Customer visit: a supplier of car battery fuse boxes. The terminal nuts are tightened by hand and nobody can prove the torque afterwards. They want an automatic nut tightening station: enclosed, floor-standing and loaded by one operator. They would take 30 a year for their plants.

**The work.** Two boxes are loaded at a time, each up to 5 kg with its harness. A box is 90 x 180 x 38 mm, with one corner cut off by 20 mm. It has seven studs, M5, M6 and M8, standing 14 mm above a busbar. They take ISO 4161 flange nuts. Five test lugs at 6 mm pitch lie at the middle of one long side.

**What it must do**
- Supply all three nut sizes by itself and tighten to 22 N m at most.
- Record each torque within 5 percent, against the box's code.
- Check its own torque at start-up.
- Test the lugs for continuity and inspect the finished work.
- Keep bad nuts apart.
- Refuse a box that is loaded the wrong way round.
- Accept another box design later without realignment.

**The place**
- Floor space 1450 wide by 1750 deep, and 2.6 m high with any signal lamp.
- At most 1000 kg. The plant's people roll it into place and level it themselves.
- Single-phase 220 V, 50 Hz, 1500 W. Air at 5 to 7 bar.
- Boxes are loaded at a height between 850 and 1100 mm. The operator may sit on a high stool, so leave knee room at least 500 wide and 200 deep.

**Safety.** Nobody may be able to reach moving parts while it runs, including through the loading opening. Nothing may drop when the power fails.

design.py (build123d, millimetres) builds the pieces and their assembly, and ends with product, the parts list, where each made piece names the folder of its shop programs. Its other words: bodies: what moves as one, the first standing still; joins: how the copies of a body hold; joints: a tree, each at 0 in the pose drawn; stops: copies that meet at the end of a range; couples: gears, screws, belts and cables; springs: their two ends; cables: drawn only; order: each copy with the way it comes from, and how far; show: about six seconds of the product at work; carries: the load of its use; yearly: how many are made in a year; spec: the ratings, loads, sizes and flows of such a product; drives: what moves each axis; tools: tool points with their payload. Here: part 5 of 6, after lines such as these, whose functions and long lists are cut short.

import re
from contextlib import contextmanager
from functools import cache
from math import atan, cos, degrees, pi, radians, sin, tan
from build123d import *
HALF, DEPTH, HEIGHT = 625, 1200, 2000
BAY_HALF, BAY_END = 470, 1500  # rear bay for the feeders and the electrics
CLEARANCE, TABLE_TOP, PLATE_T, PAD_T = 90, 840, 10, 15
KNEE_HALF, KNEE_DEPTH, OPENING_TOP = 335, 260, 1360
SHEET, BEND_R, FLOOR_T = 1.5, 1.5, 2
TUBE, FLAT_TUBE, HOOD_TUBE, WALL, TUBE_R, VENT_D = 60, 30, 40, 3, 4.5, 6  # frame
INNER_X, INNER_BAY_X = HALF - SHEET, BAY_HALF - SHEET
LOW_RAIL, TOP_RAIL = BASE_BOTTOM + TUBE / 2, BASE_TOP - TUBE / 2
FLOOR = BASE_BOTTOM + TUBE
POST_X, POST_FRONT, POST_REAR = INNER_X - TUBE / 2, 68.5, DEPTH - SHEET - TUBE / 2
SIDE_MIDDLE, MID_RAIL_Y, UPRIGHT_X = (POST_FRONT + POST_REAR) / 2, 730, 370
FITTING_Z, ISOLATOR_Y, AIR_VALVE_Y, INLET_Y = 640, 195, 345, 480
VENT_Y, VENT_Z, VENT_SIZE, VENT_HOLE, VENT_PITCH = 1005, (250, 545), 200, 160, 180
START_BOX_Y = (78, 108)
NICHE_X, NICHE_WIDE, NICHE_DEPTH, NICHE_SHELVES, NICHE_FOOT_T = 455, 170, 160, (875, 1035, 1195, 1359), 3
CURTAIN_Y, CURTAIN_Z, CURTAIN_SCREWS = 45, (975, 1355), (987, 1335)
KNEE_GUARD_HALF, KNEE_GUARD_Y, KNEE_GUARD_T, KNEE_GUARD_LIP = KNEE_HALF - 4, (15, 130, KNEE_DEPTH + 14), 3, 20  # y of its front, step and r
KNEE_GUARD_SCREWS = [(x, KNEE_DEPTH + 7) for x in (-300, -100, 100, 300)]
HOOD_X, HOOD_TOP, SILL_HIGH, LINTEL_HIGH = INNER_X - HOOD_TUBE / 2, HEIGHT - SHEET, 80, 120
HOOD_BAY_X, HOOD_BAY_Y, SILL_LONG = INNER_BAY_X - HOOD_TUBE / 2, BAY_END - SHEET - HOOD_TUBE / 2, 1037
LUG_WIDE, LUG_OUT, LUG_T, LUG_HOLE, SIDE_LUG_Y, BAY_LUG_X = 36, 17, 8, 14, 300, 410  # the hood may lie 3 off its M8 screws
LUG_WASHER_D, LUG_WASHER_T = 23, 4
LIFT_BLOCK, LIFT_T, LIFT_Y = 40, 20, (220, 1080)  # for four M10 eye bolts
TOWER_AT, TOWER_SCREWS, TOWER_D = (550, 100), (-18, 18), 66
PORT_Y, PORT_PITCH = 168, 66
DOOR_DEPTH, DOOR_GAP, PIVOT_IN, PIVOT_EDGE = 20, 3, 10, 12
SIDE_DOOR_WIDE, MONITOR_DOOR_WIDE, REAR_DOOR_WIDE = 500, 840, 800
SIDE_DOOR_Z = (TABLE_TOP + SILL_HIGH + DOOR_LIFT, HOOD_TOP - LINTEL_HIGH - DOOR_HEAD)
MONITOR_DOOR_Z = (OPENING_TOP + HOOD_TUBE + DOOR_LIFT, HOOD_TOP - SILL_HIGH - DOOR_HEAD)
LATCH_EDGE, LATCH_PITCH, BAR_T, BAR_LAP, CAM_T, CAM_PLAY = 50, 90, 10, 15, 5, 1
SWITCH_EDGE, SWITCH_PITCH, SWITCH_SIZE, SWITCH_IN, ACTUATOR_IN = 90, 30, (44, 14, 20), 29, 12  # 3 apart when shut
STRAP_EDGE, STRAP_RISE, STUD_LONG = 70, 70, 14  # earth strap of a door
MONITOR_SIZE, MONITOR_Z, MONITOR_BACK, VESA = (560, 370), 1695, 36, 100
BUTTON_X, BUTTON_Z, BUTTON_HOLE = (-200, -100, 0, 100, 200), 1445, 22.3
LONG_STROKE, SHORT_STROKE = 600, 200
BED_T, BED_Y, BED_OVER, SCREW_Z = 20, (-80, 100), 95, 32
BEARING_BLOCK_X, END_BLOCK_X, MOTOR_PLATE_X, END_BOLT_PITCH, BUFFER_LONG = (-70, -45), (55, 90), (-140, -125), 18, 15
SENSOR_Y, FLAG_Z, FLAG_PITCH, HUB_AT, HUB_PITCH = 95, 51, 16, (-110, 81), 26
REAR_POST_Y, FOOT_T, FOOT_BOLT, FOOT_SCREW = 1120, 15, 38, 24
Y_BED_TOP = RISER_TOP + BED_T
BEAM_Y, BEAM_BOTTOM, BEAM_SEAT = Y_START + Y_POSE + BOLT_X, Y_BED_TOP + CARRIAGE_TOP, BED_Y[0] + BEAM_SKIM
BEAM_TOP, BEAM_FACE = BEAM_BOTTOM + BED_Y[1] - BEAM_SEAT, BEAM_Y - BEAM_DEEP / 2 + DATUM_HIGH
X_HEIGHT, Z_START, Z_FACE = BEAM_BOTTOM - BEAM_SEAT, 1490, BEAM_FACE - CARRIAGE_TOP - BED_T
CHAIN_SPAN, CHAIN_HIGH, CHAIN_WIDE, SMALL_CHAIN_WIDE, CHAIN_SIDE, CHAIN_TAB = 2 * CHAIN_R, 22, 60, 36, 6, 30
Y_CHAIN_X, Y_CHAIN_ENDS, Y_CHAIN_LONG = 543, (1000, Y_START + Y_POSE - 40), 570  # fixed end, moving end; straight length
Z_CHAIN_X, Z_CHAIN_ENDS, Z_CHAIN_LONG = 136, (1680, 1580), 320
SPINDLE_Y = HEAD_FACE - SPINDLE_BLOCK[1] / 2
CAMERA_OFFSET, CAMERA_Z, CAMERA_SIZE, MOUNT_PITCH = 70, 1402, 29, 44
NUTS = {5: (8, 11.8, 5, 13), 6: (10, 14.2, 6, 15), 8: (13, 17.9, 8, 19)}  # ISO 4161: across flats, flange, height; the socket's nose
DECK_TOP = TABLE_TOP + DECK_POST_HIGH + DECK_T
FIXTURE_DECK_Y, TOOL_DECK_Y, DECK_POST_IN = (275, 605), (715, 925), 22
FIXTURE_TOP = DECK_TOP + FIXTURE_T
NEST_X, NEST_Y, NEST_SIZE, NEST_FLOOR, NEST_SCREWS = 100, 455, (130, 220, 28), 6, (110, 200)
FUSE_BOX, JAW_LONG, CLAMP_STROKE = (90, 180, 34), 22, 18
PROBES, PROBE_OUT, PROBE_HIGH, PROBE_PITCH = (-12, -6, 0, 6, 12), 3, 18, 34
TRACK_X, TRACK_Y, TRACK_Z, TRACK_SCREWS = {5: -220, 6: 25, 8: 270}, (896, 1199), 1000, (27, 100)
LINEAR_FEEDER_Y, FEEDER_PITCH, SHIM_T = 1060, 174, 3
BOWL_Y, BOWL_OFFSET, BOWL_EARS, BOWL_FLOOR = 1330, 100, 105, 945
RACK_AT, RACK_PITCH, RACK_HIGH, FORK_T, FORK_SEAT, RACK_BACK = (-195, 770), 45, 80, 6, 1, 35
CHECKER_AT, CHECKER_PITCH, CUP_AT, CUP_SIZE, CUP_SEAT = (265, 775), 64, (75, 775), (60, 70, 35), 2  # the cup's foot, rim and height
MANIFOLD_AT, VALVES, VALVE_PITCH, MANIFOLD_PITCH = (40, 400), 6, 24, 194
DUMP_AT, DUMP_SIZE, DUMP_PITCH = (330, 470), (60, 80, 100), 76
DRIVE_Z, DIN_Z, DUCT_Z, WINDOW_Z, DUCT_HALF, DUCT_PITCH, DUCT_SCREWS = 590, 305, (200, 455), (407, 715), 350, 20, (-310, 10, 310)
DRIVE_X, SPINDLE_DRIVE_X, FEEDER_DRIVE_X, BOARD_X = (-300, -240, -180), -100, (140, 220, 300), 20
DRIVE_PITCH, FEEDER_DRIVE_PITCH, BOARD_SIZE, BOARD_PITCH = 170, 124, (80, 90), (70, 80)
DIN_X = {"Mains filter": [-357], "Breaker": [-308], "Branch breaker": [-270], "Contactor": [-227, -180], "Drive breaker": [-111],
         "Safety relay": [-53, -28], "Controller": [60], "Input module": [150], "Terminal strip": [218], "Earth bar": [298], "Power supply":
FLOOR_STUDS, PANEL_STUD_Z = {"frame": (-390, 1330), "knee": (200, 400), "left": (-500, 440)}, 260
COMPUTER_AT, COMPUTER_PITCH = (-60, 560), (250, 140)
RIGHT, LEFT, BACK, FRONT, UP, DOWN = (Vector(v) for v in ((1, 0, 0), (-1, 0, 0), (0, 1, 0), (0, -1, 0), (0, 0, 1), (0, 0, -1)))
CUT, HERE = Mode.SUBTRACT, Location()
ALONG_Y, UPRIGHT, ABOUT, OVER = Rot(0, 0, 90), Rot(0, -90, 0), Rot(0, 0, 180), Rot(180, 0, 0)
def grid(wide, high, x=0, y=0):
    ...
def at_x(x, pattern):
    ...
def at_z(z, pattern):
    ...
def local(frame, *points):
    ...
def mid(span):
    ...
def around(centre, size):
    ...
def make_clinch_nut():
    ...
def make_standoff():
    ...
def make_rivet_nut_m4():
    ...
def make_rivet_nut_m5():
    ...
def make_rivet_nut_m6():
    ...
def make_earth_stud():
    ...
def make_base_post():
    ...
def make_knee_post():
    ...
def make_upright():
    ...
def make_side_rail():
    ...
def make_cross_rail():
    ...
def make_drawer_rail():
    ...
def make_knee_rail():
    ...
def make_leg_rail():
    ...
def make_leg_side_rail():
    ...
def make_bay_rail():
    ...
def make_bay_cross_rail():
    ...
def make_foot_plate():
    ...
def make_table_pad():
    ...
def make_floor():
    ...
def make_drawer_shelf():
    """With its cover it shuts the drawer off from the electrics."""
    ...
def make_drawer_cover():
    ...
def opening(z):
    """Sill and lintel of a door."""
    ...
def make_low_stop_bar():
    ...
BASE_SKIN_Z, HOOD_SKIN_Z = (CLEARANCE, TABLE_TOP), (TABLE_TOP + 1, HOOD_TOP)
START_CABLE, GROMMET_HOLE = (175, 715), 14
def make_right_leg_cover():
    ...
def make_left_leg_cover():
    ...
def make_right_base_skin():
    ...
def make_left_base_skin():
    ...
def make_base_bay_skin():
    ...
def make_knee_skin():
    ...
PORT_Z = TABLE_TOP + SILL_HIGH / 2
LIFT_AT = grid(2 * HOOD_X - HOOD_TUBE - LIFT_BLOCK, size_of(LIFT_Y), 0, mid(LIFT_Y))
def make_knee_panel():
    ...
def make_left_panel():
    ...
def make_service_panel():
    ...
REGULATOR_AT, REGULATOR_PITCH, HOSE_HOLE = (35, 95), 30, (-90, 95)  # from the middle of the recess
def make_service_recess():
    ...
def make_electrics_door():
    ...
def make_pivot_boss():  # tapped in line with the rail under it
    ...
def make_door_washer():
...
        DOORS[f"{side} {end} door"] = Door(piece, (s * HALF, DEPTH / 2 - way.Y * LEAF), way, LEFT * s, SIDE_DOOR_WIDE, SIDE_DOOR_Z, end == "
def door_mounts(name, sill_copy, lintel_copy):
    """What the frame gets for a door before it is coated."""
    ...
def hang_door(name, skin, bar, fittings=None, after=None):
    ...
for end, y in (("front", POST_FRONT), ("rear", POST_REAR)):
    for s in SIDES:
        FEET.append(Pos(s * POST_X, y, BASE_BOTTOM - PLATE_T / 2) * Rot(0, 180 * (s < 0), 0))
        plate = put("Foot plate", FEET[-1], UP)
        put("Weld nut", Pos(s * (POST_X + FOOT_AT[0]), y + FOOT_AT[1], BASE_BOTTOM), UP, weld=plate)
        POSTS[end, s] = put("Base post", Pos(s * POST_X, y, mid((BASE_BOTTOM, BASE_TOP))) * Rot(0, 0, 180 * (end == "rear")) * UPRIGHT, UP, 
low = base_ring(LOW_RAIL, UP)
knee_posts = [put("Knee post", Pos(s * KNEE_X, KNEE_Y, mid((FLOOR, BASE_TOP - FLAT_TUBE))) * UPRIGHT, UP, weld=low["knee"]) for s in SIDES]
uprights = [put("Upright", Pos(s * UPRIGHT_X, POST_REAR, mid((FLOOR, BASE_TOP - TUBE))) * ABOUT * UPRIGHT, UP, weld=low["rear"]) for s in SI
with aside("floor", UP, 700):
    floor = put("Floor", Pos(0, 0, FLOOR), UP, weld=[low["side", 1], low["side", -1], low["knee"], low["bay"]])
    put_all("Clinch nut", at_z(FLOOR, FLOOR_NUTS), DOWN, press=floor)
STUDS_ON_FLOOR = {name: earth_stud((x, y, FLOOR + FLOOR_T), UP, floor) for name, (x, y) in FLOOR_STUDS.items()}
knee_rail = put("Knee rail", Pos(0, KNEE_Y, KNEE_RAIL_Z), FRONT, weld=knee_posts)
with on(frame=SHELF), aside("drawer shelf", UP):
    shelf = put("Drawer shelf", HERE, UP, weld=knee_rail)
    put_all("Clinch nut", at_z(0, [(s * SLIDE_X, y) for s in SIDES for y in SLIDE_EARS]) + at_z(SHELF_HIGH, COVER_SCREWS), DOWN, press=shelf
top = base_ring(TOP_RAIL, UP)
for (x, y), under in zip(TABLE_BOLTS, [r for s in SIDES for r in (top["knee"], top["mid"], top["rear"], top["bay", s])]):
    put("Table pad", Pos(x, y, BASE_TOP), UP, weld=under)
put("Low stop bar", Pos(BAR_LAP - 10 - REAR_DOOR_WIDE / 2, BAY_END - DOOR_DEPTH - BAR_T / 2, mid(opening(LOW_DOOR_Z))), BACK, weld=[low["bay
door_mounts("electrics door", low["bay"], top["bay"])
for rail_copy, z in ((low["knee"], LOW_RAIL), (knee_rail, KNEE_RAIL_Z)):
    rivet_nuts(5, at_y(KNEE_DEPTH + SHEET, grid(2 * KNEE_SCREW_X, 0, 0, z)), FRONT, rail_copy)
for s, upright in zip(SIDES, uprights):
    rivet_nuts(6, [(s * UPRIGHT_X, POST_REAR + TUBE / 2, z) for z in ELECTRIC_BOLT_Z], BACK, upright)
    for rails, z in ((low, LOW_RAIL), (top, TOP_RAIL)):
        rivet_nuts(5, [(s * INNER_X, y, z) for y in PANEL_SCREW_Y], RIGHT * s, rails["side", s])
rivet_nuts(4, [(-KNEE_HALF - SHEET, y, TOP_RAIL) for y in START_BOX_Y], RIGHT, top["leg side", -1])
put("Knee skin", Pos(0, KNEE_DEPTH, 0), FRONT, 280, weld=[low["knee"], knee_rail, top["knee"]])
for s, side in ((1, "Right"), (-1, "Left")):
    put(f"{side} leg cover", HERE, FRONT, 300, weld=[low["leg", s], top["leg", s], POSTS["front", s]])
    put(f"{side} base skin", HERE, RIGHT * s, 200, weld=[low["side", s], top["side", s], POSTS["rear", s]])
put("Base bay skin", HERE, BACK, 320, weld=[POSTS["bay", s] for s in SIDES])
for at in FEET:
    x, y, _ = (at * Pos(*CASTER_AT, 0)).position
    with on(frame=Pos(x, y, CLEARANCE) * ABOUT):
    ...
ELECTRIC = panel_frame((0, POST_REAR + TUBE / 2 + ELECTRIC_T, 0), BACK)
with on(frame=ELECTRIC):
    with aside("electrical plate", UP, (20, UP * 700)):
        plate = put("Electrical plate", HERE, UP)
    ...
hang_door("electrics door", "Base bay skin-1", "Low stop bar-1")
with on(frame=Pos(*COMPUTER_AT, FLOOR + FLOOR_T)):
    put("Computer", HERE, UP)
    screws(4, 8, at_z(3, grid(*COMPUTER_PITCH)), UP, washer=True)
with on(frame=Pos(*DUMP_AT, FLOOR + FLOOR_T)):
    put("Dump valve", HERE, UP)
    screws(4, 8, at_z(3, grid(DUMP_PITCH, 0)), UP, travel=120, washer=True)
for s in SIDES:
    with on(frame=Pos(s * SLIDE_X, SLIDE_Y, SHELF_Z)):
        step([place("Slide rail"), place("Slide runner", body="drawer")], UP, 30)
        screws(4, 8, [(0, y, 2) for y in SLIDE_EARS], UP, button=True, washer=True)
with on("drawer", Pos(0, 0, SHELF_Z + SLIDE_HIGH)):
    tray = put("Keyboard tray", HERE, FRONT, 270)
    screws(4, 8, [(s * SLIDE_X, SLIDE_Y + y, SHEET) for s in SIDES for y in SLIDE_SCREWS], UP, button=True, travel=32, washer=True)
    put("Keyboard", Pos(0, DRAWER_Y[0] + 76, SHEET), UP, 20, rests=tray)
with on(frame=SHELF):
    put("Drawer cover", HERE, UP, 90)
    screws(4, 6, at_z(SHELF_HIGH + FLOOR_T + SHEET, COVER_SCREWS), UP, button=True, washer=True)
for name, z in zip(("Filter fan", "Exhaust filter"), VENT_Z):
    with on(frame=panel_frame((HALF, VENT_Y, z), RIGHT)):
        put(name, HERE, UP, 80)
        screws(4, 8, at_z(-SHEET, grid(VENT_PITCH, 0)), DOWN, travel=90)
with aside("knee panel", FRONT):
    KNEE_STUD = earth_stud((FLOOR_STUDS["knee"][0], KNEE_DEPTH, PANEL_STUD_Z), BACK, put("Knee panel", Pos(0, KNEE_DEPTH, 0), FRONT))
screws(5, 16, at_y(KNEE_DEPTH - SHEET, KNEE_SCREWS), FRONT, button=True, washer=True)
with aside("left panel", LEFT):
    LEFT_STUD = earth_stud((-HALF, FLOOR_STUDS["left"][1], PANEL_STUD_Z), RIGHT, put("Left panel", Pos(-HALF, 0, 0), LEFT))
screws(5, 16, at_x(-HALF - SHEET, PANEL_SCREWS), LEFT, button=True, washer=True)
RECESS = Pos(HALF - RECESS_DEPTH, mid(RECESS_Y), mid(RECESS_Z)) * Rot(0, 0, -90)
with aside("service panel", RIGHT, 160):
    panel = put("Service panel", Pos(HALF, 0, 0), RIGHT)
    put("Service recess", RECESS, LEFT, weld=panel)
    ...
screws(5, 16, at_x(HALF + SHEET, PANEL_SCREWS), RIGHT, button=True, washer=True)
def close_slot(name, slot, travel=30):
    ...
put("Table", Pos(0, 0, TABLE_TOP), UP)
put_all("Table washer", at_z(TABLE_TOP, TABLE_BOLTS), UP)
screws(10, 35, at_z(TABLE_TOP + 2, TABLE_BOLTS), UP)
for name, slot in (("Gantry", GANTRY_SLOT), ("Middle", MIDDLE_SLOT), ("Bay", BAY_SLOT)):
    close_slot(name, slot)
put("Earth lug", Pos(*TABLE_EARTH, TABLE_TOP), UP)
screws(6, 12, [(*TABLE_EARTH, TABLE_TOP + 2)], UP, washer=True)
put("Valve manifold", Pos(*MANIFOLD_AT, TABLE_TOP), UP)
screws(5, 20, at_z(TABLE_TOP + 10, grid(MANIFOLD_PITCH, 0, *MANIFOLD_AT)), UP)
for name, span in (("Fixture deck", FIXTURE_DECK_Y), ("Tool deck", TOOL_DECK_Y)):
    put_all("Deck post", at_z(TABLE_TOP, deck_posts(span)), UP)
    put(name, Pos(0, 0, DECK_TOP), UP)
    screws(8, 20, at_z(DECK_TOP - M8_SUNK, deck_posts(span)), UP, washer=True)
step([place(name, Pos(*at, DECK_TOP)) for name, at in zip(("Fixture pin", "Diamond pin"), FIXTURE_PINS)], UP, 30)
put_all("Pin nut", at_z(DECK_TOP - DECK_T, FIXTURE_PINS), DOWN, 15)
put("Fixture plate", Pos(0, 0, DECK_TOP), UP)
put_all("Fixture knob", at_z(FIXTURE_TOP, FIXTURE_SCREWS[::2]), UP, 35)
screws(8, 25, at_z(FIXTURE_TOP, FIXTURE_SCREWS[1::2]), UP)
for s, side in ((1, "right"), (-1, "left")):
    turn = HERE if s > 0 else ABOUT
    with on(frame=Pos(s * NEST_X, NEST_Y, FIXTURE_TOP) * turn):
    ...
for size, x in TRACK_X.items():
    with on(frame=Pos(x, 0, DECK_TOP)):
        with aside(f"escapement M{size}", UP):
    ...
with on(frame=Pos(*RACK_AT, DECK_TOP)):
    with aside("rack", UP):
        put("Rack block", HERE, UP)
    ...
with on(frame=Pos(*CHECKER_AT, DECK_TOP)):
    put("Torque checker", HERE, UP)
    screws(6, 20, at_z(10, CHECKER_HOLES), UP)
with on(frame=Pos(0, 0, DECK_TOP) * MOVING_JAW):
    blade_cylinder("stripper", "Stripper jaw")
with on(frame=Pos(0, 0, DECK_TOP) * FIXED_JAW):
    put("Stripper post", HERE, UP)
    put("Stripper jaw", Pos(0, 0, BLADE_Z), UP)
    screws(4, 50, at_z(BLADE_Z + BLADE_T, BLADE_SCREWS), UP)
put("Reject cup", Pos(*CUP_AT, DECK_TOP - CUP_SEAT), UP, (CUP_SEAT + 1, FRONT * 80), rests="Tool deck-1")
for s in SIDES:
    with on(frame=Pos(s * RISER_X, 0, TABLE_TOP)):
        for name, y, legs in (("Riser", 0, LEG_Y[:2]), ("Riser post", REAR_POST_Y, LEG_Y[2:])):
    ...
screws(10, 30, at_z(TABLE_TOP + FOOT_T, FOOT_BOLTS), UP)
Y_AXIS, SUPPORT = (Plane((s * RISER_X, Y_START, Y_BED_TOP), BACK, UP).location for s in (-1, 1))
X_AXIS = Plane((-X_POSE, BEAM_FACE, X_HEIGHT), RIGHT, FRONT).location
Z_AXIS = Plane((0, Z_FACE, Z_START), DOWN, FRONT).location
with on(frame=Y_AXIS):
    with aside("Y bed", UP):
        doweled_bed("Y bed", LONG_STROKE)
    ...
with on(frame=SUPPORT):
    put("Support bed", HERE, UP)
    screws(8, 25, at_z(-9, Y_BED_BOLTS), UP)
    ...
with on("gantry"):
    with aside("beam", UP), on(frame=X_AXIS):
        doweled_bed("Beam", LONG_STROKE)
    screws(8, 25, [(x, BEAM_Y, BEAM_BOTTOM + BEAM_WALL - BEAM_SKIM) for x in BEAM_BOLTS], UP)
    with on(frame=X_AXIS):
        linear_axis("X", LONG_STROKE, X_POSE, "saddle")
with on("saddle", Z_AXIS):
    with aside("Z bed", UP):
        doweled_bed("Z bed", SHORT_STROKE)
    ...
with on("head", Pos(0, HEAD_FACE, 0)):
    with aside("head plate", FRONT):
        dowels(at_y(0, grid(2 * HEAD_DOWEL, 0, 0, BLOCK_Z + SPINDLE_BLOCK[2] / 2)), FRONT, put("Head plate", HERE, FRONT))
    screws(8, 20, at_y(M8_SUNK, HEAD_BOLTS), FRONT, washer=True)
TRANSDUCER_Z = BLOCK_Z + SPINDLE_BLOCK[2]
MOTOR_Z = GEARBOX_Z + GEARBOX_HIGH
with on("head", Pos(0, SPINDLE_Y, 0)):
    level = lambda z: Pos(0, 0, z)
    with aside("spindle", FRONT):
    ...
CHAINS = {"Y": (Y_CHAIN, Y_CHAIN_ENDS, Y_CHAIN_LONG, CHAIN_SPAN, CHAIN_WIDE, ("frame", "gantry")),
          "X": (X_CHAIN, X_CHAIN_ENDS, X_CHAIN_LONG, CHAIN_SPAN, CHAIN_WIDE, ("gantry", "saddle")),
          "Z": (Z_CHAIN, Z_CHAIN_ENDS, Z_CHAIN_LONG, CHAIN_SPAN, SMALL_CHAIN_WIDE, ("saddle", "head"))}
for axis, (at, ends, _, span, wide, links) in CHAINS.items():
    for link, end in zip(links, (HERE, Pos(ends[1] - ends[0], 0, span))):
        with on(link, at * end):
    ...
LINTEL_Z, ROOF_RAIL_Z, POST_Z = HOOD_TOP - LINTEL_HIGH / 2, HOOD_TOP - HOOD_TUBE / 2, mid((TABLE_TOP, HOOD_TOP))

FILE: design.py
with aside("hood", UP, 1100):
    posts, sills, lintels = {}, {}, {}
    for s in SIDES:
        turn = Rot(0, 0, 90 * s)
        posts["front", s] = put("Hood post", Pos(s * HOOD_X, (DEPTH - SILL_LONG - HOOD_TUBE) / 2, POST_Z) * UPRIGHT, UP)
        posts["rear", s] = put("Rear hood post", Pos(s * HOOD_X, DEPTH - SHEET - HOOD_TUBE, POST_Z) * ABOUT * UPRIGHT, UP)
        ends = [posts["front", s], posts["rear", s]]
        sills[s] = put("Side sill", Pos(s * HOOD_X, DEPTH / 2, PORT_Z) * turn, RIGHT * s, weld=ends)
        lintels[s] = put("Side lintel", Pos(s * HOOD_X, DEPTH / 2, LINTEL_Z) * turn, RIGHT * s, weld=ends)
        put("Stop bar", Pos(s * (HALF - DOOR_DEPTH - BAR_T / 2), DEPTH / 2, mid(opening(SIDE_DOOR_Z))) * turn, RIGHT * s, weld=[sills[s], lintels[s]])
    fronts = [posts["front", s] for s in SIDES]
    sill_rail = put("Front sill", Pos(0, SHEET + TUBE / 2, OPENING_TOP + HOOD_TUBE / 2), FRONT, weld=fronts)
    front_lintel = put("Front lintel", Pos(0, SHEET + TUBE / 2, HOOD_TOP - SILL_HIGH / 2), FRONT, weld=fronts)
    put("Monitor stop bar", Pos(MONITOR_DOOR_WIDE / 2 - BAR_LAP + 20, DOOR_DEPTH + BAR_T / 2, mid(opening(MONITOR_DOOR_Z))), FRONT, weld=[sill_rail, front_lintel])
    jambs = [put("Jamb", Pos(s * (KNEE_HALF + FLAT_TUBE / 2), SHEET + 10, mid((HOOD_SKIN_Z[0], OPENING_TOP))) * UPRIGHT, FRONT, weld=sill_rail) for s in SIDES]
    roof_rails = [put("Roof rail", Pos(0, DEPTH / 2, ROOF_RAIL_Z), UP, weld=list(lintels.values())),
                  put("Roof rail", Pos(0, DEPTH - SHEET - HOOD_TUBE / 2, ROOF_RAIL_Z) * ABOUT, UP, weld=[posts["rear", s] for s in SIDES])]
    for s in SIDES:
        arm = put("Roof bay rail", Pos(s * HOOD_BAY_X, mid((DEPTH - SHEET, HOOD_BAY_Y - HOOD_TUBE / 2)), ROOF_RAIL_Z) * sideways(s), UP, weld=roof_rails[1])
        posts["bay", s] = put("Hood post", Pos(s * HOOD_BAY_X, HOOD_BAY_Y, POST_Z) * ABOUT * UPRIGHT, BACK, weld=arm)
    ends = [posts["bay", s] for s in SIDES]
    bay_rails = [put("Bay sill", Pos(0, HOOD_BAY_Y, PORT_Z) * ABOUT, BACK, weld=ends), put("Bay lintel", Pos(0, HOOD_BAY_Y, LINTEL_Z) * ABOUT, BACK, weld=ends)]
    put("Stop bar", Pos(BAR_LAP - 20 - REAR_DOOR_WIDE / 2, BAY_END - DOOR_DEPTH - BAR_T / 2, mid(opening(SIDE_DOOR_Z))), BACK, weld=bay_rails)
    for x, y in SIDE_LUGS:
        put("Hood lug", Pos(x, y, TABLE_TOP) * Rot(0, 0, 90 if x > 0 else -90), UP, weld=sills[1 if x > 0 else -1])
    for x, y in BAY_LUGS:
        put("Hood lug", Pos(x, y, TABLE_TOP) * ABOUT, UP, weld=bay_rails[0])
    for x, y in LIFT_AT:
        put("Lifting block", Pos(x, y, HOOD_TOP - LIFT_T), UP, weld=lintels[1 if x > 0 else -1])
    door_mounts("monitor door", sill_rail, front_lintel)
    door_mounts("feeder door", *bay_rails)
    for s, side in ((1, "right"), (-1, "left")):
        for end in ("front", "rear"):
            door_mounts(f"{side} {end} door", sills[s], lintels[s])
    rivet_nuts(4, at_x(INNER_X, grid(PORT_PITCH, 0, PORT_Y, PORT_Z)), RIGHT, sills[1])
    HOOD_STUD = earth_stud((TABLE_EARTH[0] - 40, HOOD_BAY_Y - HOOD_TUBE / 2, PORT_Z), FRONT, bay_rails[0])
    put("Front skin", HERE, FRONT, 80, weld=[sill_rail, front_lintel, *jambs, *fronts])
    for s, side in ((1, "Right"), (-1, "Left")):
        put(f"{side} hood skin", HERE, RIGHT * s, 200, weld=[sills[s], lintels[s], posts["rear", s]])
    put("Hood bay skin", HERE, BACK, 320, weld=ends)
    put("Roof", Pos(0, 0, HOOD_TOP), UP, weld=[*lintels.values(), front_lintel, *roof_rails, bay_rails[1]])
    with on(frame=Pos(*TOWER_AT, HEIGHT)):
        step([place("Tower base"), *(place(f"{colour} lens", Pos(0, 0, TOWER_LENS_Z + k * TOWER_LENS)) for k, colour in enumerate(("Green", "Amber", "Red")))], UP)
        screws(4, 8, [(0, y, -SHEET) for y in TOWER_SCREWS], DOWN)
    for side, skin, bar in (("right", "Right hood skin-1", "Stop bar-1"), ("left", "Left hood skin-1", "Stop bar-2")):
        hang_door(f"{side} front door", skin, bar, after={f"{side} rear door latch": 90, f"{side} rear door": 60})
        hang_door(f"{side} rear door", skin, bar)
    hang_door("monitor door", "Front skin-1", "Monitor stop bar-1", monitor_and_buttons)
    hang_door("feeder door", "Hood bay skin-1", "Stop bar-3")
screws(10, 16, at_z(HEIGHT, LIFT_AT), UP, button=True, washer=True)
for x, y in SIDE_LUGS + BAY_LUGS:
    put_all("Lug washer", [(x, y, TABLE_TOP + LUG_T)], UP, (230, LEFT * x / 2))
    screws(8, 25, [(x, y, TABLE_TOP + LUG_T + LUG_WASHER_T)], UP, travel=(230, LEFT * x / 2))
with on(frame=panel_frame((HALF, PORT_Y, PORT_Z), RIGHT)):
    put("Service port", HERE, UP)
    screws(4, 20, at_z(8, grid(PORT_PITCH, 0)), UP, button=True)

# ---- Niches and light curtain go in through the loading opening; then the start box, the front cable entries and the knee guard
for s, side in ((1, "right"), (-1, "left")):
    wall, inward = NICHE_WIDE / 2, LEFT * s
    with on(frame=Pos(s * NICHE_X, SHEET, TABLE_TOP)):
        with aside(f"{side} niche", BACK, (30, inward * 220, FRONT * 260)):
            niche = put("Niche", HERE, UP)
            put("Niche foot", HERE, DOWN, weld=niche)
            shelves = [put("Niche shelf", Pos(0, 0, z - TABLE_TOP), FRONT, 170, weld=niche) for z in NICHE_SHELVES]
        screws(5, 12, at_z(NICHE_FOOT_T, NICHE_SCREWS), UP, travel=(40, inward * 300, FRONT * 300), washer=True)
    with on(frame=Pos(s * (NICHE_X - wall - SHEET), CURTAIN_Y, 0) * (ABOUT if s > 0 else HERE)):
        put("Light curtain", HERE, RIGHT)
        screws(4, 8, [(-SHEET, 0, z) for z in CURTAIN_SCREWS], LEFT, travel=(30, FRONT * 120), washer=True)  # from inside the niche
    if s > 0:
        SCANNER_SHELF = shelves[1]
with on(frame=Pos(-KNEE_HALF, 0, 0)):
    put_all("Grommet", at_x(0, [START_CABLE]), RIGHT)
    step([place("Start box"), place("Start button")], RIGHT)
    screws(4, 25, [(12, y, TOP_RAIL) for y in START_BOX_Y], RIGHT, travel=80)
for name, slot, inward in (("Left", LEFT_SLOT, RIGHT), ("Right", RIGHT_SLOT, LEFT)):
    close_slot(name, slot, (40, inward * 300, FRONT * 320))
put("Knee guard", HERE, UP, (15, FRONT * 320))
screws(5, 12, at_z(TABLE_TOP + KNEE_GUARD_T, KNEE_GUARD_SCREWS), UP, travel=(150, FRONT * 350), washer=True)
put("Scanner", Pos(NICHE_X - 10, 8, NICHE_SHELVES[1]), FRONT, 100, rests=SCANNER_SHELF)

# ======== Cables and hoses
# The ties that hold them to the frame are left out
CABLES, THROUGH_TABLE = [], []
MOTOR_LEAD, MAINS, SIGNAL, SAFETY, DATA, EARTH, HOSE = ("#e07a1f plastic", "black rubber", "#6f7478 plastic", "#d9c020 plastic", "#6a3f9c plastic",
                                                        "#8fb830 plastic", "#2f7fd0 plastic")
BEND, DUCT_BEND = 5, 3.3  # diameters


def X(x):
    return x, None, None


def Y(y):
    return None, y, None


def Z(z):
    return None, None, z


def rounded(way, r):
    """Points and directions along a way of corners; X, Y and Z go straight to that coordinate."""
    points = [Vector(way[0])]
    for move in way[1:]:
        points.append(Vector(*[old if new is None else new for new, old in zip(move, points[-1])]))
    legs = [b - a for a, b in zip(points, points[1:])]
    room = [leg.length * (0.98 if k in (0, len(legs) - 1) else 0.49) for k, leg in enumerate(legs)]
    found = [(points[0], legs[0])]
    for k, (u, v) in enumerate(zip(legs, legs[1:])):
        back = min(r * tan(radians(u.get_angle(v)) / 2), room[k], room[k + 1])
        if back > 0.1:
            found += [(points[k + 1] - u.normalized() * back, u), (points[k + 1] + v.normalized() * back, v)]
    return [*found, (points[-1], legs[-1])]


def cable(d, finish, *way, bend=BEND):
    """The way starts on the frame, or on the body that it names; each further name passes it on to that body."""
    legs = [] if isinstance(way[0], str) else [("frame", [])]
    for item in way:
        legs.append((item, [])) if isinstance(item, str) else legs[-1][1].append(item)
    tidy = lambda v: [round(c, 3) for c in v]
    through = [[body, tidy(p), tidy(u.normalized())] for body, leg in legs for p, u in rounded(leg, bend * d)]
    CABLES.append({"d": d, "finish": finish, "through": through})
    THROUGH_TABLE.extend((d, tuple(a[:2])) for (_, a, _), (_, b, _) in zip(through, through[1:]) if a[2] < TABLE_TOP < b[2])


def chain(axis, lane):
    """Both runs of a drag chain; lane: across it, from its middle."""
    at, ends, length, span, _, (_, carried) = CHAINS[axis]
    bend, low = (ends[1] - ends[0] - length) / 2, CHAIN_HIGH / 2
    run = local(at, (0, lane, low), (bend, lane, low), (bend, lane, span + low), (ends[1] - ends[0], lane, span + low))
    return [*run[:2], carried, *run[2:]]


for axis, (*_, wide, links) in CHAINS.items():  # the sides of the chains' links
    for lane in around(0, wide - CHAIN_SIDE):
        cable(CHAIN_SIDE, "black plastic", links[0], *chain(axis, lane))

# ---- On the electrical plate. Places are (along the plate, height, out from it).
UNIT_LOW, UNIT_TOP = around(DIN_Z, DIN_HIGH)
DRIVE_LOW, DRIVE_TOP = around(DRIVE_Z, DRIVE_PITCH - 20)
FEEDER_LOW, FEEDER_TOP = around(DRIVE_Z, FEEDER_DRIVE_PITCH - 20)
(FILTER,), (BREAKER,), (BRANCH,), CONTACTORS, (DRIVE_BREAKER,), (STOP_RELAY, CURTAIN_RELAY), (PLC,), (INPUTS,), (STRIP,), (EARTH_BAR,), (SUPPLY,) = DIN_X.values()
AXIS_DRIVES = (*DRIVE_X, SPINDLE_DRIVE_X)


def wire(d, finish, start, end, duct, out):
    """From unit to unit along a duct, which it enters and leaves by the nearest slots."""
    a, b = (DUCT_PITCH * round(x / DUCT_PITCH) for x, _ in (start, end))
    cable(d, finish, *local(ELECTRIC, (a, start[1], out), (a, duct, out), (b, duct, out), (b, end[1], out)), bend=DUCT_BEND)


HEAVY, LIGHT = 8, 6  # mains leads of 3 x 1.5 mm2 behind the 16 A breaker, and of 3 x 0.75 behind those of 6 A

for a, b, d, finish, out in ((BREAKER - 12, BRANCH + 10, HEAVY, MAINS, 15), (BREAKER + 8, FILTER, HEAVY, MAINS, 24), (FILTER + 16, CONTACTORS[0], HEAVY, MAINS, 33),
                             (CONTACTORS[0] - 12, CONTACTORS[1], HEAVY, MAINS, 15), (CONTACTORS[1], DRIVE_BREAKER, HEAVY, MAINS, 24),
                             (BRANCH - 10, SUPPLY - 18, LIGHT, MAINS, 41), (SUPPLY, STRIP - 40, 4, SIGNAL, 24), (STOP_RELAY, CONTACTORS[0], 4, SAFETY, 49),
                             (STOP_RELAY, CONTACTORS[1], 4, SAFETY, 55), (STOP_RELAY, STRIP - 20, 4, SAFETY, 32), (CURTAIN_RELAY, STRIP, 4, SAFETY, 48),
                             (CURTAIN_RELAY, PLC - 20, 4, SIGNAL, 16), (PLC + 40, STRIP + 20, 4, SIGNAL, 16), (SUPPLY + 20, EARTH_BAR, 4, EARTH, 48)):
    wire(d, finish, (a, UNIT_LOW), (b, UNIT_LOW), DUCT_Z[0] - (10 if finish in (MAINS, EARTH) else 0), out)
for k, x in enumerate(AXIS_DRIVES):
    side = DUCT_PITCH * (x == SPINDLE_DRIVE_X)
    wire(LIGHT, MAINS, (DRIVE_BREAKER - 30 + DUCT_PITCH * k, UNIT_TOP), (x - side, DRIVE_LOW), DUCT_Z[1], 14 + 7 * k)
    wire(LIGHT, MAINS, (BRANCH + (-10 if k == 1 else 10), UNIT_TOP), (x + side, DRIVE_LOW), DUCT_Z[1] + 3, 36 + 6 * k)  # control supply
for k, x in enumerate(FEEDER_DRIVE_X):
    wire(LIGHT, MAINS, (DRIVE_BREAKER + 30, UNIT_TOP), (x, FEEDER_LOW), DUCT_Z[1] - 3, 42 + 6 * k)
    wire(3, SIGNAL, (PLC + DUCT_PITCH * k, UNIT_TOP), (x - DUCT_PITCH, FEEDER_LOW), DUCT_Z[1] - 10, 12 + 4 * k)  # run
wire(4, SAFETY, (CURTAIN_RELAY, UNIT_TOP), (SPINDLE_DRIVE_X, DRIVE_LOW), DUCT_Z[1] + 10, 20)  # quick stop and safe torque off
wire(3, SAFETY, (STOP_RELAY, UNIT_TOP), (CURTAIN_RELAY, UNIT_TOP), DUCT_Z[1] - 12, 56)
wire(3, SIGNAL, (STRIP + 20, UNIT_TOP), (STOP_RELAY, UNIT_TOP), DUCT_Z[1] - 14, 36)
wire(3, SIGNAL, (STRIP + 40, UNIT_TOP), (DRIVE_X[2], DRIVE_LOW), DUCT_Z[1] + 15, 14)  # 24 V for the Z brake
for a, b in zip(AXIS_DRIVES, AXIS_DRIVES[1:]):  # bus and torque-off loop, from drive to drive
    cable(5, DATA, *local(ELECTRIC, (a - 8, DRIVE_Z + 50, 152), (a - 8, DRIVE_Z + 50, 205), (b - 8, DRIVE_Z + 20, 205),
                          (b - 8, DRIVE_Z + 20, 172 if b == SPINDLE_DRIVE_X else 152)))
cable(5, DATA, *local(ELECTRIC, (PLC - 60, DIN_Z, 86), (PLC - 60, DIN_Z, 205), (SPINDLE_DRIVE_X - 8, DRIVE_Z - 40, 205), (SPINDLE_DRIVE_X - 8, DRIVE_Z - 40, 168)))
BOARD_FACE = BOARD_LIFT + BOARD_T
cable(4, SIGNAL, *local(ELECTRIC, (BOARD_X, UNIT_TOP, 66), (BOARD_X, DRIVE_Z - 36, 66), (BOARD_X, DRIVE_Z - 36, BOARD_FACE)))
cable(4, EARTH, *local(ELECTRIC, (EARTH_BAR + 20, UNIT_TOP, 25), (EARTH_BAR + 20, EARTH_AT[1] + 2, 25), (EARTH_AT[0] + 7, EARTH_AT[1], 1)))


# ---- From the plate through its windows, under the table and up through its cable entries. The leads run at staggered levels.
LEVELS, BEHIND, CROSSING = iter(range(506, 660, 5)), POST_REAR - 70, 380


def from_unit(x):
    return [*local(ELECTRIC, (x, UNIT_TOP, 30)), Z(WINDOW_Z[0]), Y(BEHIND)]


def from_drive(x):
    return [*local(ELECTRIC, (x, DRIVE_TOP, 60)), Z(WINDOW_Z[1])]


def from_computer(x):
    return [(COMPUTER_AT[0] + x, COMPUTER_AT[1] + COMPUTER_PITCH[1] / 2 + 30, FLOOR + 40), Y(780)]


def to_front(slot, k):
    (x0, x1), y = slot
    return [Z(next(LEVELS)), Y(CROSSING), X(x0 + 10 + 8 * k), Y(mid(y) + 16 * (k > 6))]


def to_middle(k):
    (_, x1), (y0, _) = MIDDLE_SLOT
    return [Z(next(LEVELS)), Y(850), (x1 - 35 - 9 * k, y0 + 10 + 4 * k, None)]


PLC_PORTS, STRIP_PORTS = iter(range(PLC - 50, PLC + 75, 8)), iter(range(STRIP - 44, STRIP + 50, 10))
plc, strip = lambda: from_unit(next(PLC_PORTS)), lambda: from_unit(next(STRIP_PORTS))

# ---- Mains and earth
INLET_BACK, ISOLATOR_BACK, VALVE_BACK = HALF + SHEET - 30, HALF + SHEET - 55, HALF + SHEET - 50
cable(9, MAINS, (INLET_BACK, INLET_Y, FITTING_Z + 8), X(545), (545, INLET_Y - 60, 700), Y(ISOLATOR_Y + 130), (470, ISOLATOR_Y + 80, 690),
      (470, ISOLATOR_Y - 8, FITTING_Z), X(ISOLATOR_BACK))
cable(9, MAINS, *from_unit(BREAKER), X(465), Y(ISOLATOR_Y + 8), Z(FITTING_Z - 10), X(ISOLATOR_BACK))
cable(4, EARTH, *from_unit(EARTH_BAR), Z(360), Y(760), X(450), Y(INLET_Y), Z(FITTING_Z - 10), X(INLET_BACK))
cable(4, EARTH, *from_unit(EARTH_BAR - 12), Z(345), Y(740), X(436), Y(SERVICE_STUD[1]), Z(SERVICE_STUD[2]), SERVICE_STUD)
BAR_FACE = local(ELECTRIC, *[(EARTH_BAR + x, DIN_Z + x / 2, 56) for x in (20, 0, -20)])
x, y, z = STUDS_ON_FLOOR["frame"]
cable(4, EARTH, BAR_FACE[0], Y(y), X(x), Z(z))
cable(4, EARTH, BAR_FACE[1], Y(1435), X(335), Z(780), Y(BAY_SLOT[1][1] - 26), Z(PORT_Z + 20), (HOOD_STUD[0], 1400, PORT_Z), HOOD_STUD)
cable(4, EARTH, BAR_FACE[2], Y(1390), X(TABLE_EARTH[0] + 10), Z(755), Y(BAY_SLOT[1][1] - 36), Z(TABLE_TOP + 28), Y(TABLE_EARTH[1] + 36),
      (TABLE_EARTH[0], TABLE_EARTH[1] + 7, TABLE_TOP + 2))
for name, stud, way in (("knee", KNEE_STUD, BACK), ("left", LEFT_STUD, RIGHT)):  # a strap to each screwed-on panel
    x, y, z = STUDS_ON_FLOOR[name]
    cable(4, EARTH, (x, y, z), Z(z + 220), tuple(Vector(*stud[:2], z + 220) + way * 50), Z(PANEL_STUD_Z), stud)
for name, d in DOORS.items():  # a loop beside each hinge
    top, beside = d.sill + STRAP_RISE + 60, STRAP_EDGE + 50
    cable(4, EARTH, d.frame_stud, Z(d.sill + 40), tuple(d.at(beside, SWITCH_IN + 16, top - 50)), Z(top), name,
          tuple(d.at(STRAP_EDGE, SWITCH_IN + 16, top)), Z(d.sill + STRAP_RISE), d.stud)
cable(LIGHT, MAINS, *from_unit(BRANCH - 5), Z(VENT_Z[0] + 55), Y(VENT_Y + 30), X(HALF - 56))  # fan
cable(LIGHT, MAINS, *from_unit(BRANCH + 5), Z(FLOOR + 40), Y(850), X(COMPUTER_AT[0] + 90), from_computer(90)[0])
cable(5, DATA, *plc(), Z(FLOOR + 60), Y(820), X(COMPUTER_AT[0] - 90), Y(from_computer(0)[0][1]))


# ---- Gantry
def plug(frame, long=SERVO_LONG):
    return local(frame, (MOTOR_PLATE_X[0] + PLUG_IN - long, 0, SCREW_Z + PLUG_HIGH))[0]


def hub(frame, y=0):
    return local(frame, (HUB_AT[0] - 14, HUB_AT[1] + y, HUB_HIGH / 2))[0]


def up_to_chain(k, lane):
    """Through the table, up beside the support bed and along the Y chain."""
    (x0, _), (y0, _) = GANTRY_SLOT
    return [Y(y0 + 8 + 9 * k), X(x0 + 36 - lane), Z(950), (Y_CHAIN_X - lane, REAR_POST_Y - 15, 1100), Z(Y_BED_TOP + CHAIN_HIGH / 2), *chain("Y", lane)]


def to_saddle(lane):
    return [Y(BEAM_Y + lane), Z(BEAM_TOP + CHAIN_HIGH / 2), *chain("X", lane)]


def to_head(lane, z):
    return [X(Z_CHAIN_X - lane), Z(z), Y(Z_FACE + BED_T - CHAIN_HIGH / 2), *chain("Z", lane)]


for body, frame, stroke in (("frame", Y_AXIS, LONG_STROKE), ("gantry", X_AXIS, LONG_STROKE), ("saddle", Z_AXIS, SHORT_STROKE)):
    for k, (x, y) in enumerate(sensor_places(stroke)):
        cable(3, SIGNAL, body, *local(frame, (x - 6, y + 3, 4), (x - 24, y + 9, 2 + 4 * k), (-60, y + 9, 2 + 4 * k), (HUB_AT[0] + 14, y - 1, 4 + 7 * k)))
x, y, z = plug(Y_AXIS)
cable(8, MOTOR_LEAD, *from_drive(DRIVE_X[0]), Y(BEHIND), (None, MID_RAIL_Y + 80, 690), X(LEFT_SLOT[0][1] - 10), Y(LEFT_SLOT[1][0] + 8),
      Z(z + 50), (x, y, None), Z(z))
x, y, z = hub(Y_AXIS, -8)
cable(4, SIGNAL, *plc(), *to_front(LEFT_SLOT, 0), Z(z), Y(y))
x, y, z = plug(X_AXIS)
cable(8, MOTOR_LEAD, *from_drive(DRIVE_X[1]), *up_to_chain(6, -19), Y(BEAM_Y + 48), X(x), Z(BEAM_TOP + 45), Y(y - 45), Z(z), Y(y))
x, y, z = hub(X_AXIS)
cable(4, SIGNAL, *plc(), Z(next(LEVELS)), *up_to_chain(5, -12), Y(BEAM_Y + 36), X(x - 35), Z(BEAM_TOP + 25), Y(y), Z(z), X(x))
x, y, z = plug(Z_AXIS, BRAKE_SERVO_LONG)
cable(8, MOTOR_LEAD, *from_drive(DRIVE_X[2]), *up_to_chain(4, -5), *to_saddle(-18), X(72), Z(z + 82), (x, y - 45, None), Z(z), Y(y))
x, y, z = hub(Z_AXIS, 12)
cable(4, SIGNAL, *plc(), Z(next(LEVELS)), *up_to_chain(3, 2), *to_saddle(-9), X(x), Z(z + 105), Y(y), Z(z))
SPINDLE_PLUG_Z, CAMERA_Y = MOTOR_Z + SERVO_LONG - PLUG_IN, SPINDLE_Y - CAMERA_OFFSET
cable(8, MOTOR_LEAD, *from_drive(SPINDLE_DRIVE_X - 12), *up_to_chain(2, 9), *to_saddle(0), *to_head(7, 1765), Z(SPINDLE_PLUG_Z + 85),
      (PLUG_HIGH - 4, SPINDLE_Y - 60, None), Z(SPINDLE_PLUG_Z), Y(SPINDLE_Y - 8))
cable(4, SIGNAL, *from_drive(SPINDLE_DRIVE_X + 12), *up_to_chain(1, 16), *to_saddle(9), *to_head(-1, 1775), Z(1720), (80, SPINDLE_Y, None),
      Z(TRANSDUCER_Z + 22), X(34))
cable(5, DATA, *from_computer(60), Z(next(LEVELS)), *up_to_chain(0, 21), *to_saddle(17), *to_head(-8, 1785), Z(1670), (110, CAMERA_Y, None),
      Z(CAMERA_Z + 100), X(0), Z(CAMERA_Z + 44))

# ---- Hood. The monitor door's leads hang in a loop beside its hinge: tied at the top of each leg, they have 500 free, and the swing takes 80.
HINGE_X, SWITCH_Z, SWITCH_BACK = -MONITOR_DOOR_WIDE / 2, TABLE_TOP + SILL_HIGH + 7, SWITCH_IN + SWITCH_SIZE[1] / 2
LOOP_X, LOOP_Z = (HINGE_X - 20, HINGE_X + 35), (1570, 1830)
for k, deep, d, finish, source, x, y, z in ((1, 72, 7, MAINS, from_computer(-60), -200, MONITOR_BACK, MONITOR_Z - 125),  # video
                                            (7, 52, 4, SIGNAL, strip(), -160, MONITOR_BACK, MONITOR_Z - 100),  # 24 V
                                            (2, 58, 5, SIGNAL, plc(), BUTTON_X[0], 41, BUTTON_Z + 5),
                                            (3, 65, 5, SAFETY, strip(), BUTTON_X[-1], 41, BUTTON_Z)):
    bottom = (mid(LOOP_X), deep, LOOP_Z[0])
    cable(d, finish, *source, *to_front(LEFT_SLOT, k), Z(LOOP_Z[1]), Y(deep), X(LOOP_X[0]), Z(LOOP_Z[0]), X(bottom[0] - 0.5), "monitor door",
          bottom, X(LOOP_X[1]), Z(LOOP_Z[1]), X(x), Z(z), Y(y))
for a, b in zip(BUTTON_X[:3], BUTTON_X[1:]):
    for z in (BUTTON_Z - 5, BUTTON_Z):  # signals, and their common
        cable(3, SIGNAL, "monitor door", (a + 5, 41, z), Y(62), X(b - 5), Y(41))
cable(5, SIGNAL, *plc(), *to_front(RIGHT_SLOT, 4), Z(HEIGHT - 150), (*TOWER_AT, HEIGHT - 60), Z(HEIGHT + 130))
cable(4, SAFETY, *strip(), *to_front(RIGHT_SLOT, 2), Z(OPENING_TOP + HOOD_TUBE + 7), (MONITOR_DOOR_WIDE / 2 - SWITCH_EDGE, 100, None), Y(SWITCH_BACK))
for s, slot, k in ((1, RIGHT_SLOT, (0, 5)), (-1, LEFT_SLOT, (5, 4))):
    cable(5, SAFETY, *strip(), *to_front(slot, k[0]), Z(TABLE_TOP + 32), X(s * (KNEE_HALF + 17)), Y(CURTAIN_Y), Z(CURTAIN_Z[0]))
    front, rear = around(DEPTH / 2, 2 * SWITCH_EDGE)
    cable(4, SAFETY, *strip(), *to_front(slot, k[1]), Z(SWITCH_Z), (s * 560, 330, None), Y(front - 8), X(s * (HALF - SWITCH_BACK)))
    cable(4, SAFETY, (s * (HALF - SWITCH_BACK), front + 8, SWITCH_Z), X(s * 565), Y(rear), X(s * (HALF - SWITCH_BACK)))
cable(4, SAFETY, *local(ELECTRIC, (STRIP, DIN_Z, 56)), Y(1420), X(360), Z(790), (385, BAY_SLOT[1][1] - 12, None), Z(SWITCH_Z), Y(1440),
      X(SWITCH_EDGE - REAR_DOOR_WIDE / 2), Y(BAY_END - SWITCH_BACK))
cable(6, DATA, *from_computer(-30), *to_front(RIGHT_SLOT, 6), Z(PORT_Z), (560, PORT_Y, None), X(HALF))
cable(5, SIGNAL, *plc(), Z(next(LEVELS)), Y(CROSSING), X(-440), Y(START_CABLE[0]), Z(START_CABLE[1]), X(35 - KNEE_HALF), Z(TOP_RAIL + 15), Y(120))

# ---- Fixture, tooling and feeders
UNDER_DECK, MANIFOLD_BACK = TABLE_TOP + 40, MANIFOLD_AT[1] + 35
for k, d, finish, source, x in ((9, 6, SIGNAL, plc(), -15), (10, 4, SAFETY, strip(), -35)):  # the valves' signals, and their switched supply
    cable(d, finish, *source, *to_middle(k), Z(UNDER_DECK), Y(600), (x, 500, TABLE_TOP + 19), Y(MANIFOLD_BACK))
for k, (s, jaw) in enumerate(zip(SIDES, ("right clamp", "left clamp"))):
    x = BOARD_X - 12 + 24 * k
    cable(4, SIGNAL, *local(ELECTRIC, (x, DRIVE_Z + 36, BOARD_FACE), (x, DRIVE_Z + 36, 50)), Z(WINDOW_Z[1]), Y(BEHIND), *to_middle(k + 1), Z(UNDER_DECK + 6 * k),
          X(s * (NEST_X + 47)), Y(FIXTURE_DECK_Y[0] - 8), Z(FIXTURE_TOP + 80), Y(NEST_Y - 130), jaw,
          (s * (CLAMP_X - JAW_LONG / 2), NEST_Y - 50, FIXTURE_TOP + 80), Y(NEST_Y), Z(FIXTURE_TOP + NEST_SIZE[2] + PROBE_HIGH))
for k, x in enumerate(RACK_POCKETS):
    cable(3, SIGNAL, *plc(), *to_middle(k + 3), Z(UNDER_DECK + 14 + 5 * k), Y(RACK_LEAD_Y), X(RACK_AT[0] + x), Z(DECK_TOP + RACK_SENSOR_Z),
          Y(RACK_AT[1] + RACK_BACK + 16))
for k, size in enumerate(NUTS):
    x, y = nut_sensor_at(size)
    cable(3, SIGNAL, *from_unit(INPUTS - 8 + 8 * k), *to_middle(k + 6), Z(UNDER_DECK + 4 * k), Y(820), X(x), Y(y), Z(DECK_TOP - 3))
x, y = CHECKER_AT
cable(4, DATA, *from_computer(30), Z(next(LEVELS)), Y(MIDDLE_SLOT[1][0] + 10), X(MIDDLE_SLOT[0][0] + 15), Z(UNDER_DECK - 8), Y(615), X(x - 60),
      (x, TOOL_DECK_Y[0] - 20, None), Z(DECK_TOP + 23), Y(y - 34))
for k, (size, drive) in enumerate(zip(NUTS, reversed(FEEDER_DRIVE_X))):
    for j, (x, y) in enumerate(((TRACK_X[size] + 15, LINEAR_FEEDER_Y + 72), (bowl_at(size)[0], BOWL_Y - 92))):
        cable(5, MAINS, *local(ELECTRIC, (drive, FEEDER_TOP, 24 + 9 * k + 27 * j)), Z(770), X(BAY_SLOT[0][0] + 10 + 9 * k + 27 * j), Z(UNDER_DECK + 8 * k + 24 * j),
              Y(1170 + 10 * j), X(x), Y(y))

# ---- Air, 5 to 7 bar: coupler and regulator, shut-off valve, dump valve, manifold, six cylinders
outlet, wall = local(RECESS, (REGULATOR_AT[0] - 48, SHEET + 42, REGULATOR_AT[1]), (HOSE_HOLE[0], 0, HOSE_HOLE[1]))
cable(8, HOSE, outlet, Y(wall[1]), X(430), Z(FITTING_Z), Y(AIR_VALVE_Y + 7), X(VALVE_BACK))
DUMP_PORT_Z, DUMP_TOP, (DUMP_IN, DUMP_OUT) = FLOOR + 30, FLOOR + FLOOR_T + DUMP_SIZE[2], around(DUMP_AT[1], DUMP_SIZE[1])
cable(8, HOSE, (VALVE_BACK, AIR_VALVE_Y - 7, FITTING_Z), X(DUMP_AT[0]), Z(DUMP_PORT_Z), Y(DUMP_IN))
cable(8, HOSE, (DUMP_AT[0], DUMP_OUT, DUMP_PORT_Z), Y(mid(MIDDLE_SLOT[1])), Z(670), X(MIDDLE_SLOT[0][1] - 15), Z(UNDER_DECK + 10), Y(590),
      (None, 500, TABLE_TOP + 19), Y(MANIFOLD_BACK))
cable(4, SAFETY, *strip(), Z(DUMP_TOP + 60), Y(800), X(DUMP_AT[0] + 10), Y(DUMP_AT[1] + 20), Z(DUMP_TOP))
cable(4, SIGNAL, *plc(), Z(FITTING_Z - 110), Y(CROSSING), X(500), Y(AIR_VALVE_Y), Z(FITTING_Z - 10), X(VALVE_BACK))  # pressure switch
CYLINDERS = AT["Cylinder body"]
FRONT_OF_DECK, BEHIND_DECK = TOOL_DECK_Y[0] - 12, TOOL_DECK_Y[1] + 15
for ports, n, turn in zip(MANIFOLD_PORTS, (1, 2, 3, 4, 5, 0), (FIXTURE_DECK_Y[1] + 12, BEHIND_DECK, BEHIND_DECK + 5, BEHIND_DECK + 10, FRONT_OF_DECK, FIXTURE_DECK_Y[1] + 12)):
    barrel = CYLINDERS[n]
    for j, (port, (x, y, z)) in enumerate(zip(ports, local(barrel, *CYLINDER_PORTS))):
        cable(4, HOSE, *local(Pos(*MANIFOLD_AT, TABLE_TOP), port), Z(TABLE_TOP + 94 - 8 * j), Y(turn), X(x), Z(z + 26), Y(y), Z(z))
    x, y, z = local(barrel, (mid([port[0] for port in CYLINDER_PORTS]), 0, 2 * CYLINDER_AXIS))[0]  # its reed switches
    cable(3, SIGNAL, *local(Pos(*MANIFOLD_AT, TABLE_TOP), (ports[0][0], 30, 56)), Z(TABLE_TOP + 78), Y(turn), X(x), Z(z + 34), Y(y), Z(z))

if __name__ == "__main__":
    assembly = Compound(children=[
        *[at * make_foot_plate() for at in AT["Foot plate"]],  # Foot plate
        *[at * make_weld_nut() for at in AT["Weld nut"]],  # Weld nut
        *[at * make_base_post() for at in AT["Base post"]],  # Base post
        *[at * make_side_rail() for at in AT["Side rail"]],  # Side rail
        *[at * make_cross_rail() for at in AT["Cross rail"]],  # Cross rail
        *[at * make_leg_side_rail() for at in AT["Leg side rail"]],  # Leg side rail
        *[at * make_leg_rail() for at in AT["Leg rail"]],  # Leg rail
        *[at * make_bay_rail() for at in AT["Bay rail"]],  # Bay rail
        *[at * make_bay_cross_rail() for at in AT["Bay cross rail"]],  # Bay cross rail
        *[at * make_knee_post() for at in AT["Knee post"]],  # Knee post
        *[at * make_upright() for at in AT["Upright"]],  # Upright
        *[at * make_floor() for at in AT["Floor"]],  # Floor
        *[at * make_clinch_nut() for at in AT["Clinch nut"]],  # Clinch nut
        *[at * make_earth_stud() for at in AT["Earth stud"]],  # Earth stud
        *[at * make_knee_rail() for at in AT["Knee rail"]],  # Knee rail
        *[at * make_drawer_shelf() for at in AT["Drawer shelf"]],  # Drawer shelf
        *[at * make_drawer_cover() for at in AT["Drawer cover"]],  # Drawer cover
        *[at * make_drawer_rail() for at in AT["Drawer rail"]],  # Drawer rail
        *[at * make_table_pad() for at in AT["Table pad"]],  # Table pad
        *[at * make_low_stop_bar() for at in AT["Low stop bar"]],  # Low stop bar
        *[at * make_pivot_boss() for at in AT["Pivot boss"]],  # Pivot boss
        *[at * make_rivet_nut_m5() for at in AT["Rivet nut M5"]],  # Rivet nut M5
        *[at * make_rivet_nut_m6() for at in AT["Rivet nut M6"]],  # Rivet nut M6
        *[at * make_rivet_nut_m4() for at in AT["Rivet nut M4"]],  # Rivet nut M4
        *[at * make_knee_skin() for at in AT["Knee skin"]],  # Knee skin
        *[at * make_right_leg_cover() for at in AT["Right leg cover"]],  # Right leg cover
        *[at * make_right_base_skin() for at in AT["Right base skin"]],  # Right base skin
        *[at * make_left_leg_cover() for at in AT["Left leg cover"]],  # Left leg cover
        *[at * make_left_base_skin() for at in AT["Left base skin"]],  # Left base skin
        *[at * make_base_bay_skin() for at in AT["Base bay skin"]],  # Base bay skin
        *[at * make_caster_fork() for at in AT["Caster fork"]],  # Caster fork
        *[at * make_caster_wheel() for at in AT["Caster wheel"]],  # Caster wheel

        *[at * make_levelling_foot() for at in AT["Levelling foot"]],  # Levelling foot
        *[at * make_foot_pad() for at in AT["Foot pad"]],  # Foot pad
        *[at * make_foot_nut() for at in AT["Foot nut"]],  # Foot nut
        *[at * make_electrical_plate() for at in AT["Electrical plate"]],  # Electrical plate
        *[at * make_standoff() for at in AT["Standoff"]],  # Standoff
        *[at * make_edge_guard() for at in AT["Edge guard"]],  # Edge guard
        *[at * make_din_rail() for at in AT["Din rail"]],  # Din rail
        *[at * make_breaker() for at in AT["Breaker"]],  # Breaker
        *[at * make_branch_breaker() for at in AT["Branch breaker"]],  # Branch breaker
        *[at * make_drive_breaker() for at in AT["Drive breaker"]],  # Drive breaker
        *[at * make_mains_filter() for at in AT["Mains filter"]],  # Mains filter
        *[at * make_contactor() for at in AT["Contactor"]],  # Contactor
        *[at * make_power_supply() for at in AT["Power supply"]],  # Power supply
        *[at * make_safety_relay() for at in AT["Safety relay"]],  # Safety relay
        *[at * make_controller() for at in AT["Controller"]],  # Controller
        *[at * make_input_module() for at in AT["Input module"]],  # Input module
        *[at * make_terminal_strip() for at in AT["Terminal strip"]],  # Terminal strip
        *[at * make_earth_bar() for at in AT["Earth bar"]],  # Earth bar
        *[at * make_wire_duct() for at in AT["Wire duct"]],  # Wire duct
        *[at * make_servo_drive() for at in AT["Servo drive"]],  # Servo drive
        *[at * make_spindle_drive() for at in AT["Spindle drive"]],  # Spindle drive
        *[at * make_feeder_drive() for at in AT["Feeder drive"]],  # Feeder drive
        *[at * make_earth_lug() for at in AT["Earth lug"]],  # Earth lug
        *[at * make_earth_nut() for at in AT["Earth nut"]],  # Earth nut
        *[at * make_probe_board() for at in AT["Probe board"]],  # Probe board
        *[at * make_door_washer() for at in AT["Door washer"]],  # Door washer
        *[at * make_door_shim() for at in AT["Door shim"]],  # Door shim
        *[at * make_electrics_door() for at in AT["Electrics door"]],  # Electrics door
        *[at * make_latch_housing() for at in AT["Latch housing"]],  # Latch housing
        *[at * make_latch_handle() for at in AT["Latch handle"]],  # Latch handle
        *[at * make_door_pivot() for at in AT["Door pivot"]],  # Door pivot
        *[at * make_latch_cam() for at in AT["Latch cam"]],  # Latch cam
        *[at * make_cam_washer() for at in AT["Cam washer"]],  # Cam washer
        *[at * make_computer() for at in AT["Computer"]],  # Computer
        *[at * make_slide_rail() for at in AT["Slide rail"]],  # Slide rail
        *[at * make_slide_runner() for at in AT["Slide runner"]],  # Slide runner
        *[at * make_keyboard_tray() for at in AT["Keyboard tray"]],  # Keyboard tray
        *[at * make_keyboard() for at in AT["Keyboard"]],  # Keyboard
        *[at * make_filter_fan() for at in AT["Filter fan"]],  # Filter fan
        *[at * make_exhaust_filter() for at in AT["Exhaust filter"]],  # Exhaust filter
        *[at * make_knee_panel() for at in AT["Knee panel"]],  # Knee panel
        *[at * make_left_panel() for at in AT["Left panel"]],  # Left panel
        *[at * make_service_panel() for at in AT["Service panel"]],  # Service panel
        *[at * make_service_recess() for at in AT["Service recess"]],  # Service recess
        *[at * make_grommet() for at in AT["Grommet"]],  # Grommet
        *[at * make_isolator() for at in AT["Isolator"]],  # Isolator
        *[at * make_air_valve() for at in AT["Air valve"]],  # Air valve
        *[at * make_mains_inlet() for at in AT["Mains inlet"]],  # Mains inlet
        *[at * make_air_regulator() for at in AT["Air regulator"]],  # Air regulator
        *[at * make_start_box() for at in AT["Start box"]],  # Start box
        *[at * make_start_button() for at in AT["Start button"]],  # Start button
        *[at * make_table() for at in AT["Table"]],  # Table
        *[at * make_gantry_cable_entry() for at in AT["Gantry cable entry"]],  # Gantry cable entry
        *[at * make_left_cable_entry() for at in AT["Left cable entry"]],  # Left cable entry
        *[at * make_right_cable_entry() for at in AT["Right cable entry"]],  # Right cable entry
        *[at * make_middle_cable_entry() for at in AT["Middle cable entry"]],  # Middle cable entry
        *[at * make_bay_cable_entry() for at in AT["Bay cable entry"]],  # Bay cable entry
        *[at * make_table_washer() for at in AT["Table washer"]],  # Table washer
        *[at * make_valve_manifold() for at in AT["Valve manifold"]],  # Valve manifold
        *[at * make_dump_valve() for at in AT["Dump valve"]],  # Dump valve
        *[at * make_deck_post() for at in AT["Deck post"]],  # Deck post
        *[at * make_fixture_deck() for at in AT["Fixture deck"]],  # Fixture deck
        *[at * make_tool_deck() for at in AT["Tool deck"]],  # Tool deck
        *[at * make_fixture_pin() for at in AT["Fixture pin"]],  # Fixture pin
        *[at * make_diamond_pin() for at in AT["Diamond pin"]],  # Diamond pin
        *[at * make_pin_nut() for at in AT["Pin nut"]],  # Pin nut
        *[at * make_fixture_plate() for at in AT["Fixture plate"]],  # Fixture plate
        *[at * make_fixture_knob() for at in AT["Fixture knob"]],  # Fixture knob
        *[at * make_nest() for at in AT["Nest"]],  # Nest
        *[at * make_nest_sleeve() for at in AT["Nest sleeve"]],  # Nest sleeve
        *[at * make_cylinder_body() for at in AT["Cylinder body"]],  # Cylinder body
        *[at * make_cylinder_slide() for at in AT["Cylinder slide"]],  # Cylinder slide
        *[at * make_clamp_jaw() for at in AT["Clamp jaw"]],  # Clamp jaw
        *[at * make_probe_block() for at in AT["Probe block"]],  # Probe block
        *[at * make_fuse_box() for at in AT["Fuse box"]],  # Fuse box
        *[at * make_busbar() for at in AT["Busbar"]],  # Busbar
        *[at * make_shuttle_m5() for at in AT["Shuttle M5"]],  # Shuttle M5
        *[at * make_linear_feeder() for at in AT["Linear feeder"]],  # Linear feeder
        *[at * make_feeder_shim() for at in AT["Feeder shim"]],  # Feeder shim
        *[at * make_track_m5() for at in AT["Track M5"]],  # Track M5
        *[at * make_track_lid() for at in AT["Track lid"]],  # Track lid
        *[at * make_bowl_drive() for at in AT["Bowl drive"]],  # Bowl drive
        *[at * make_bowl_m5() for at in AT["Bowl M5"]],  # Bowl M5
        *[at * make_shuttle_m6() for at in AT["Shuttle M6"]],  # Shuttle M6
        *[at * make_track_m6() for at in AT["Track M6"]],  # Track M6
        *[at * make_bowl_m6() for at in AT["Bowl M6"]],  # Bowl M6
        *[at * make_shuttle_m8() for at in AT["Shuttle M8"]],  # Shuttle M8
        *[at * make_escapement_m5() for at in AT["Escapement M5"]],  # Escapement M5
        *[at * make_escapement_m6() for at in AT["Escapement M6"]],  # Escapement M6
        *[at * make_escapement_m8() for at in AT["Escapement M8"]],  # Escapement M8
        *[at * make_pick_pad() for at in AT["Pick pad"]],  # Pick pad
        *[at * make_nut_sensor() for at in AT["Nut sensor"]],  # Nut sensor
        *[at * make_shuttle_arm() for at in AT["Shuttle arm"]],  # Shuttle arm
        *[at * make_stripper_post() for at in AT["Stripper post"]],  # Stripper post
        *[at * make_stripper_jaw() for at in AT["Stripper jaw"]],  # Stripper jaw
        *[at * make_track_m8() for at in AT["Track M8"]],  # Track M8
        *[at * make_bowl_m8() for at in AT["Bowl M8"]],  # Bowl M8
        *[at * make_rack_block() for at in AT["Rack block"]],  # Rack block
        *[at * make_rack_sensor() for at in AT["Rack sensor"]],  # Rack sensor
        *[at * make_rack_fork() for at in AT["Rack fork"]],  # Rack fork
        *[at * make_socket_m5() for at in AT["Socket M5"]],  # Socket M5
        *[at * make_nut_magnet() for at in AT["Nut magnet"]],  # Nut magnet
        *[at * make_socket_m6() for at in AT["Socket M6"]],  # Socket M6
        *[at * make_torque_checker() for at in AT["Torque checker"]],  # Torque checker
        *[at * make_reject_cup() for at in AT["Reject cup"]],  # Reject cup
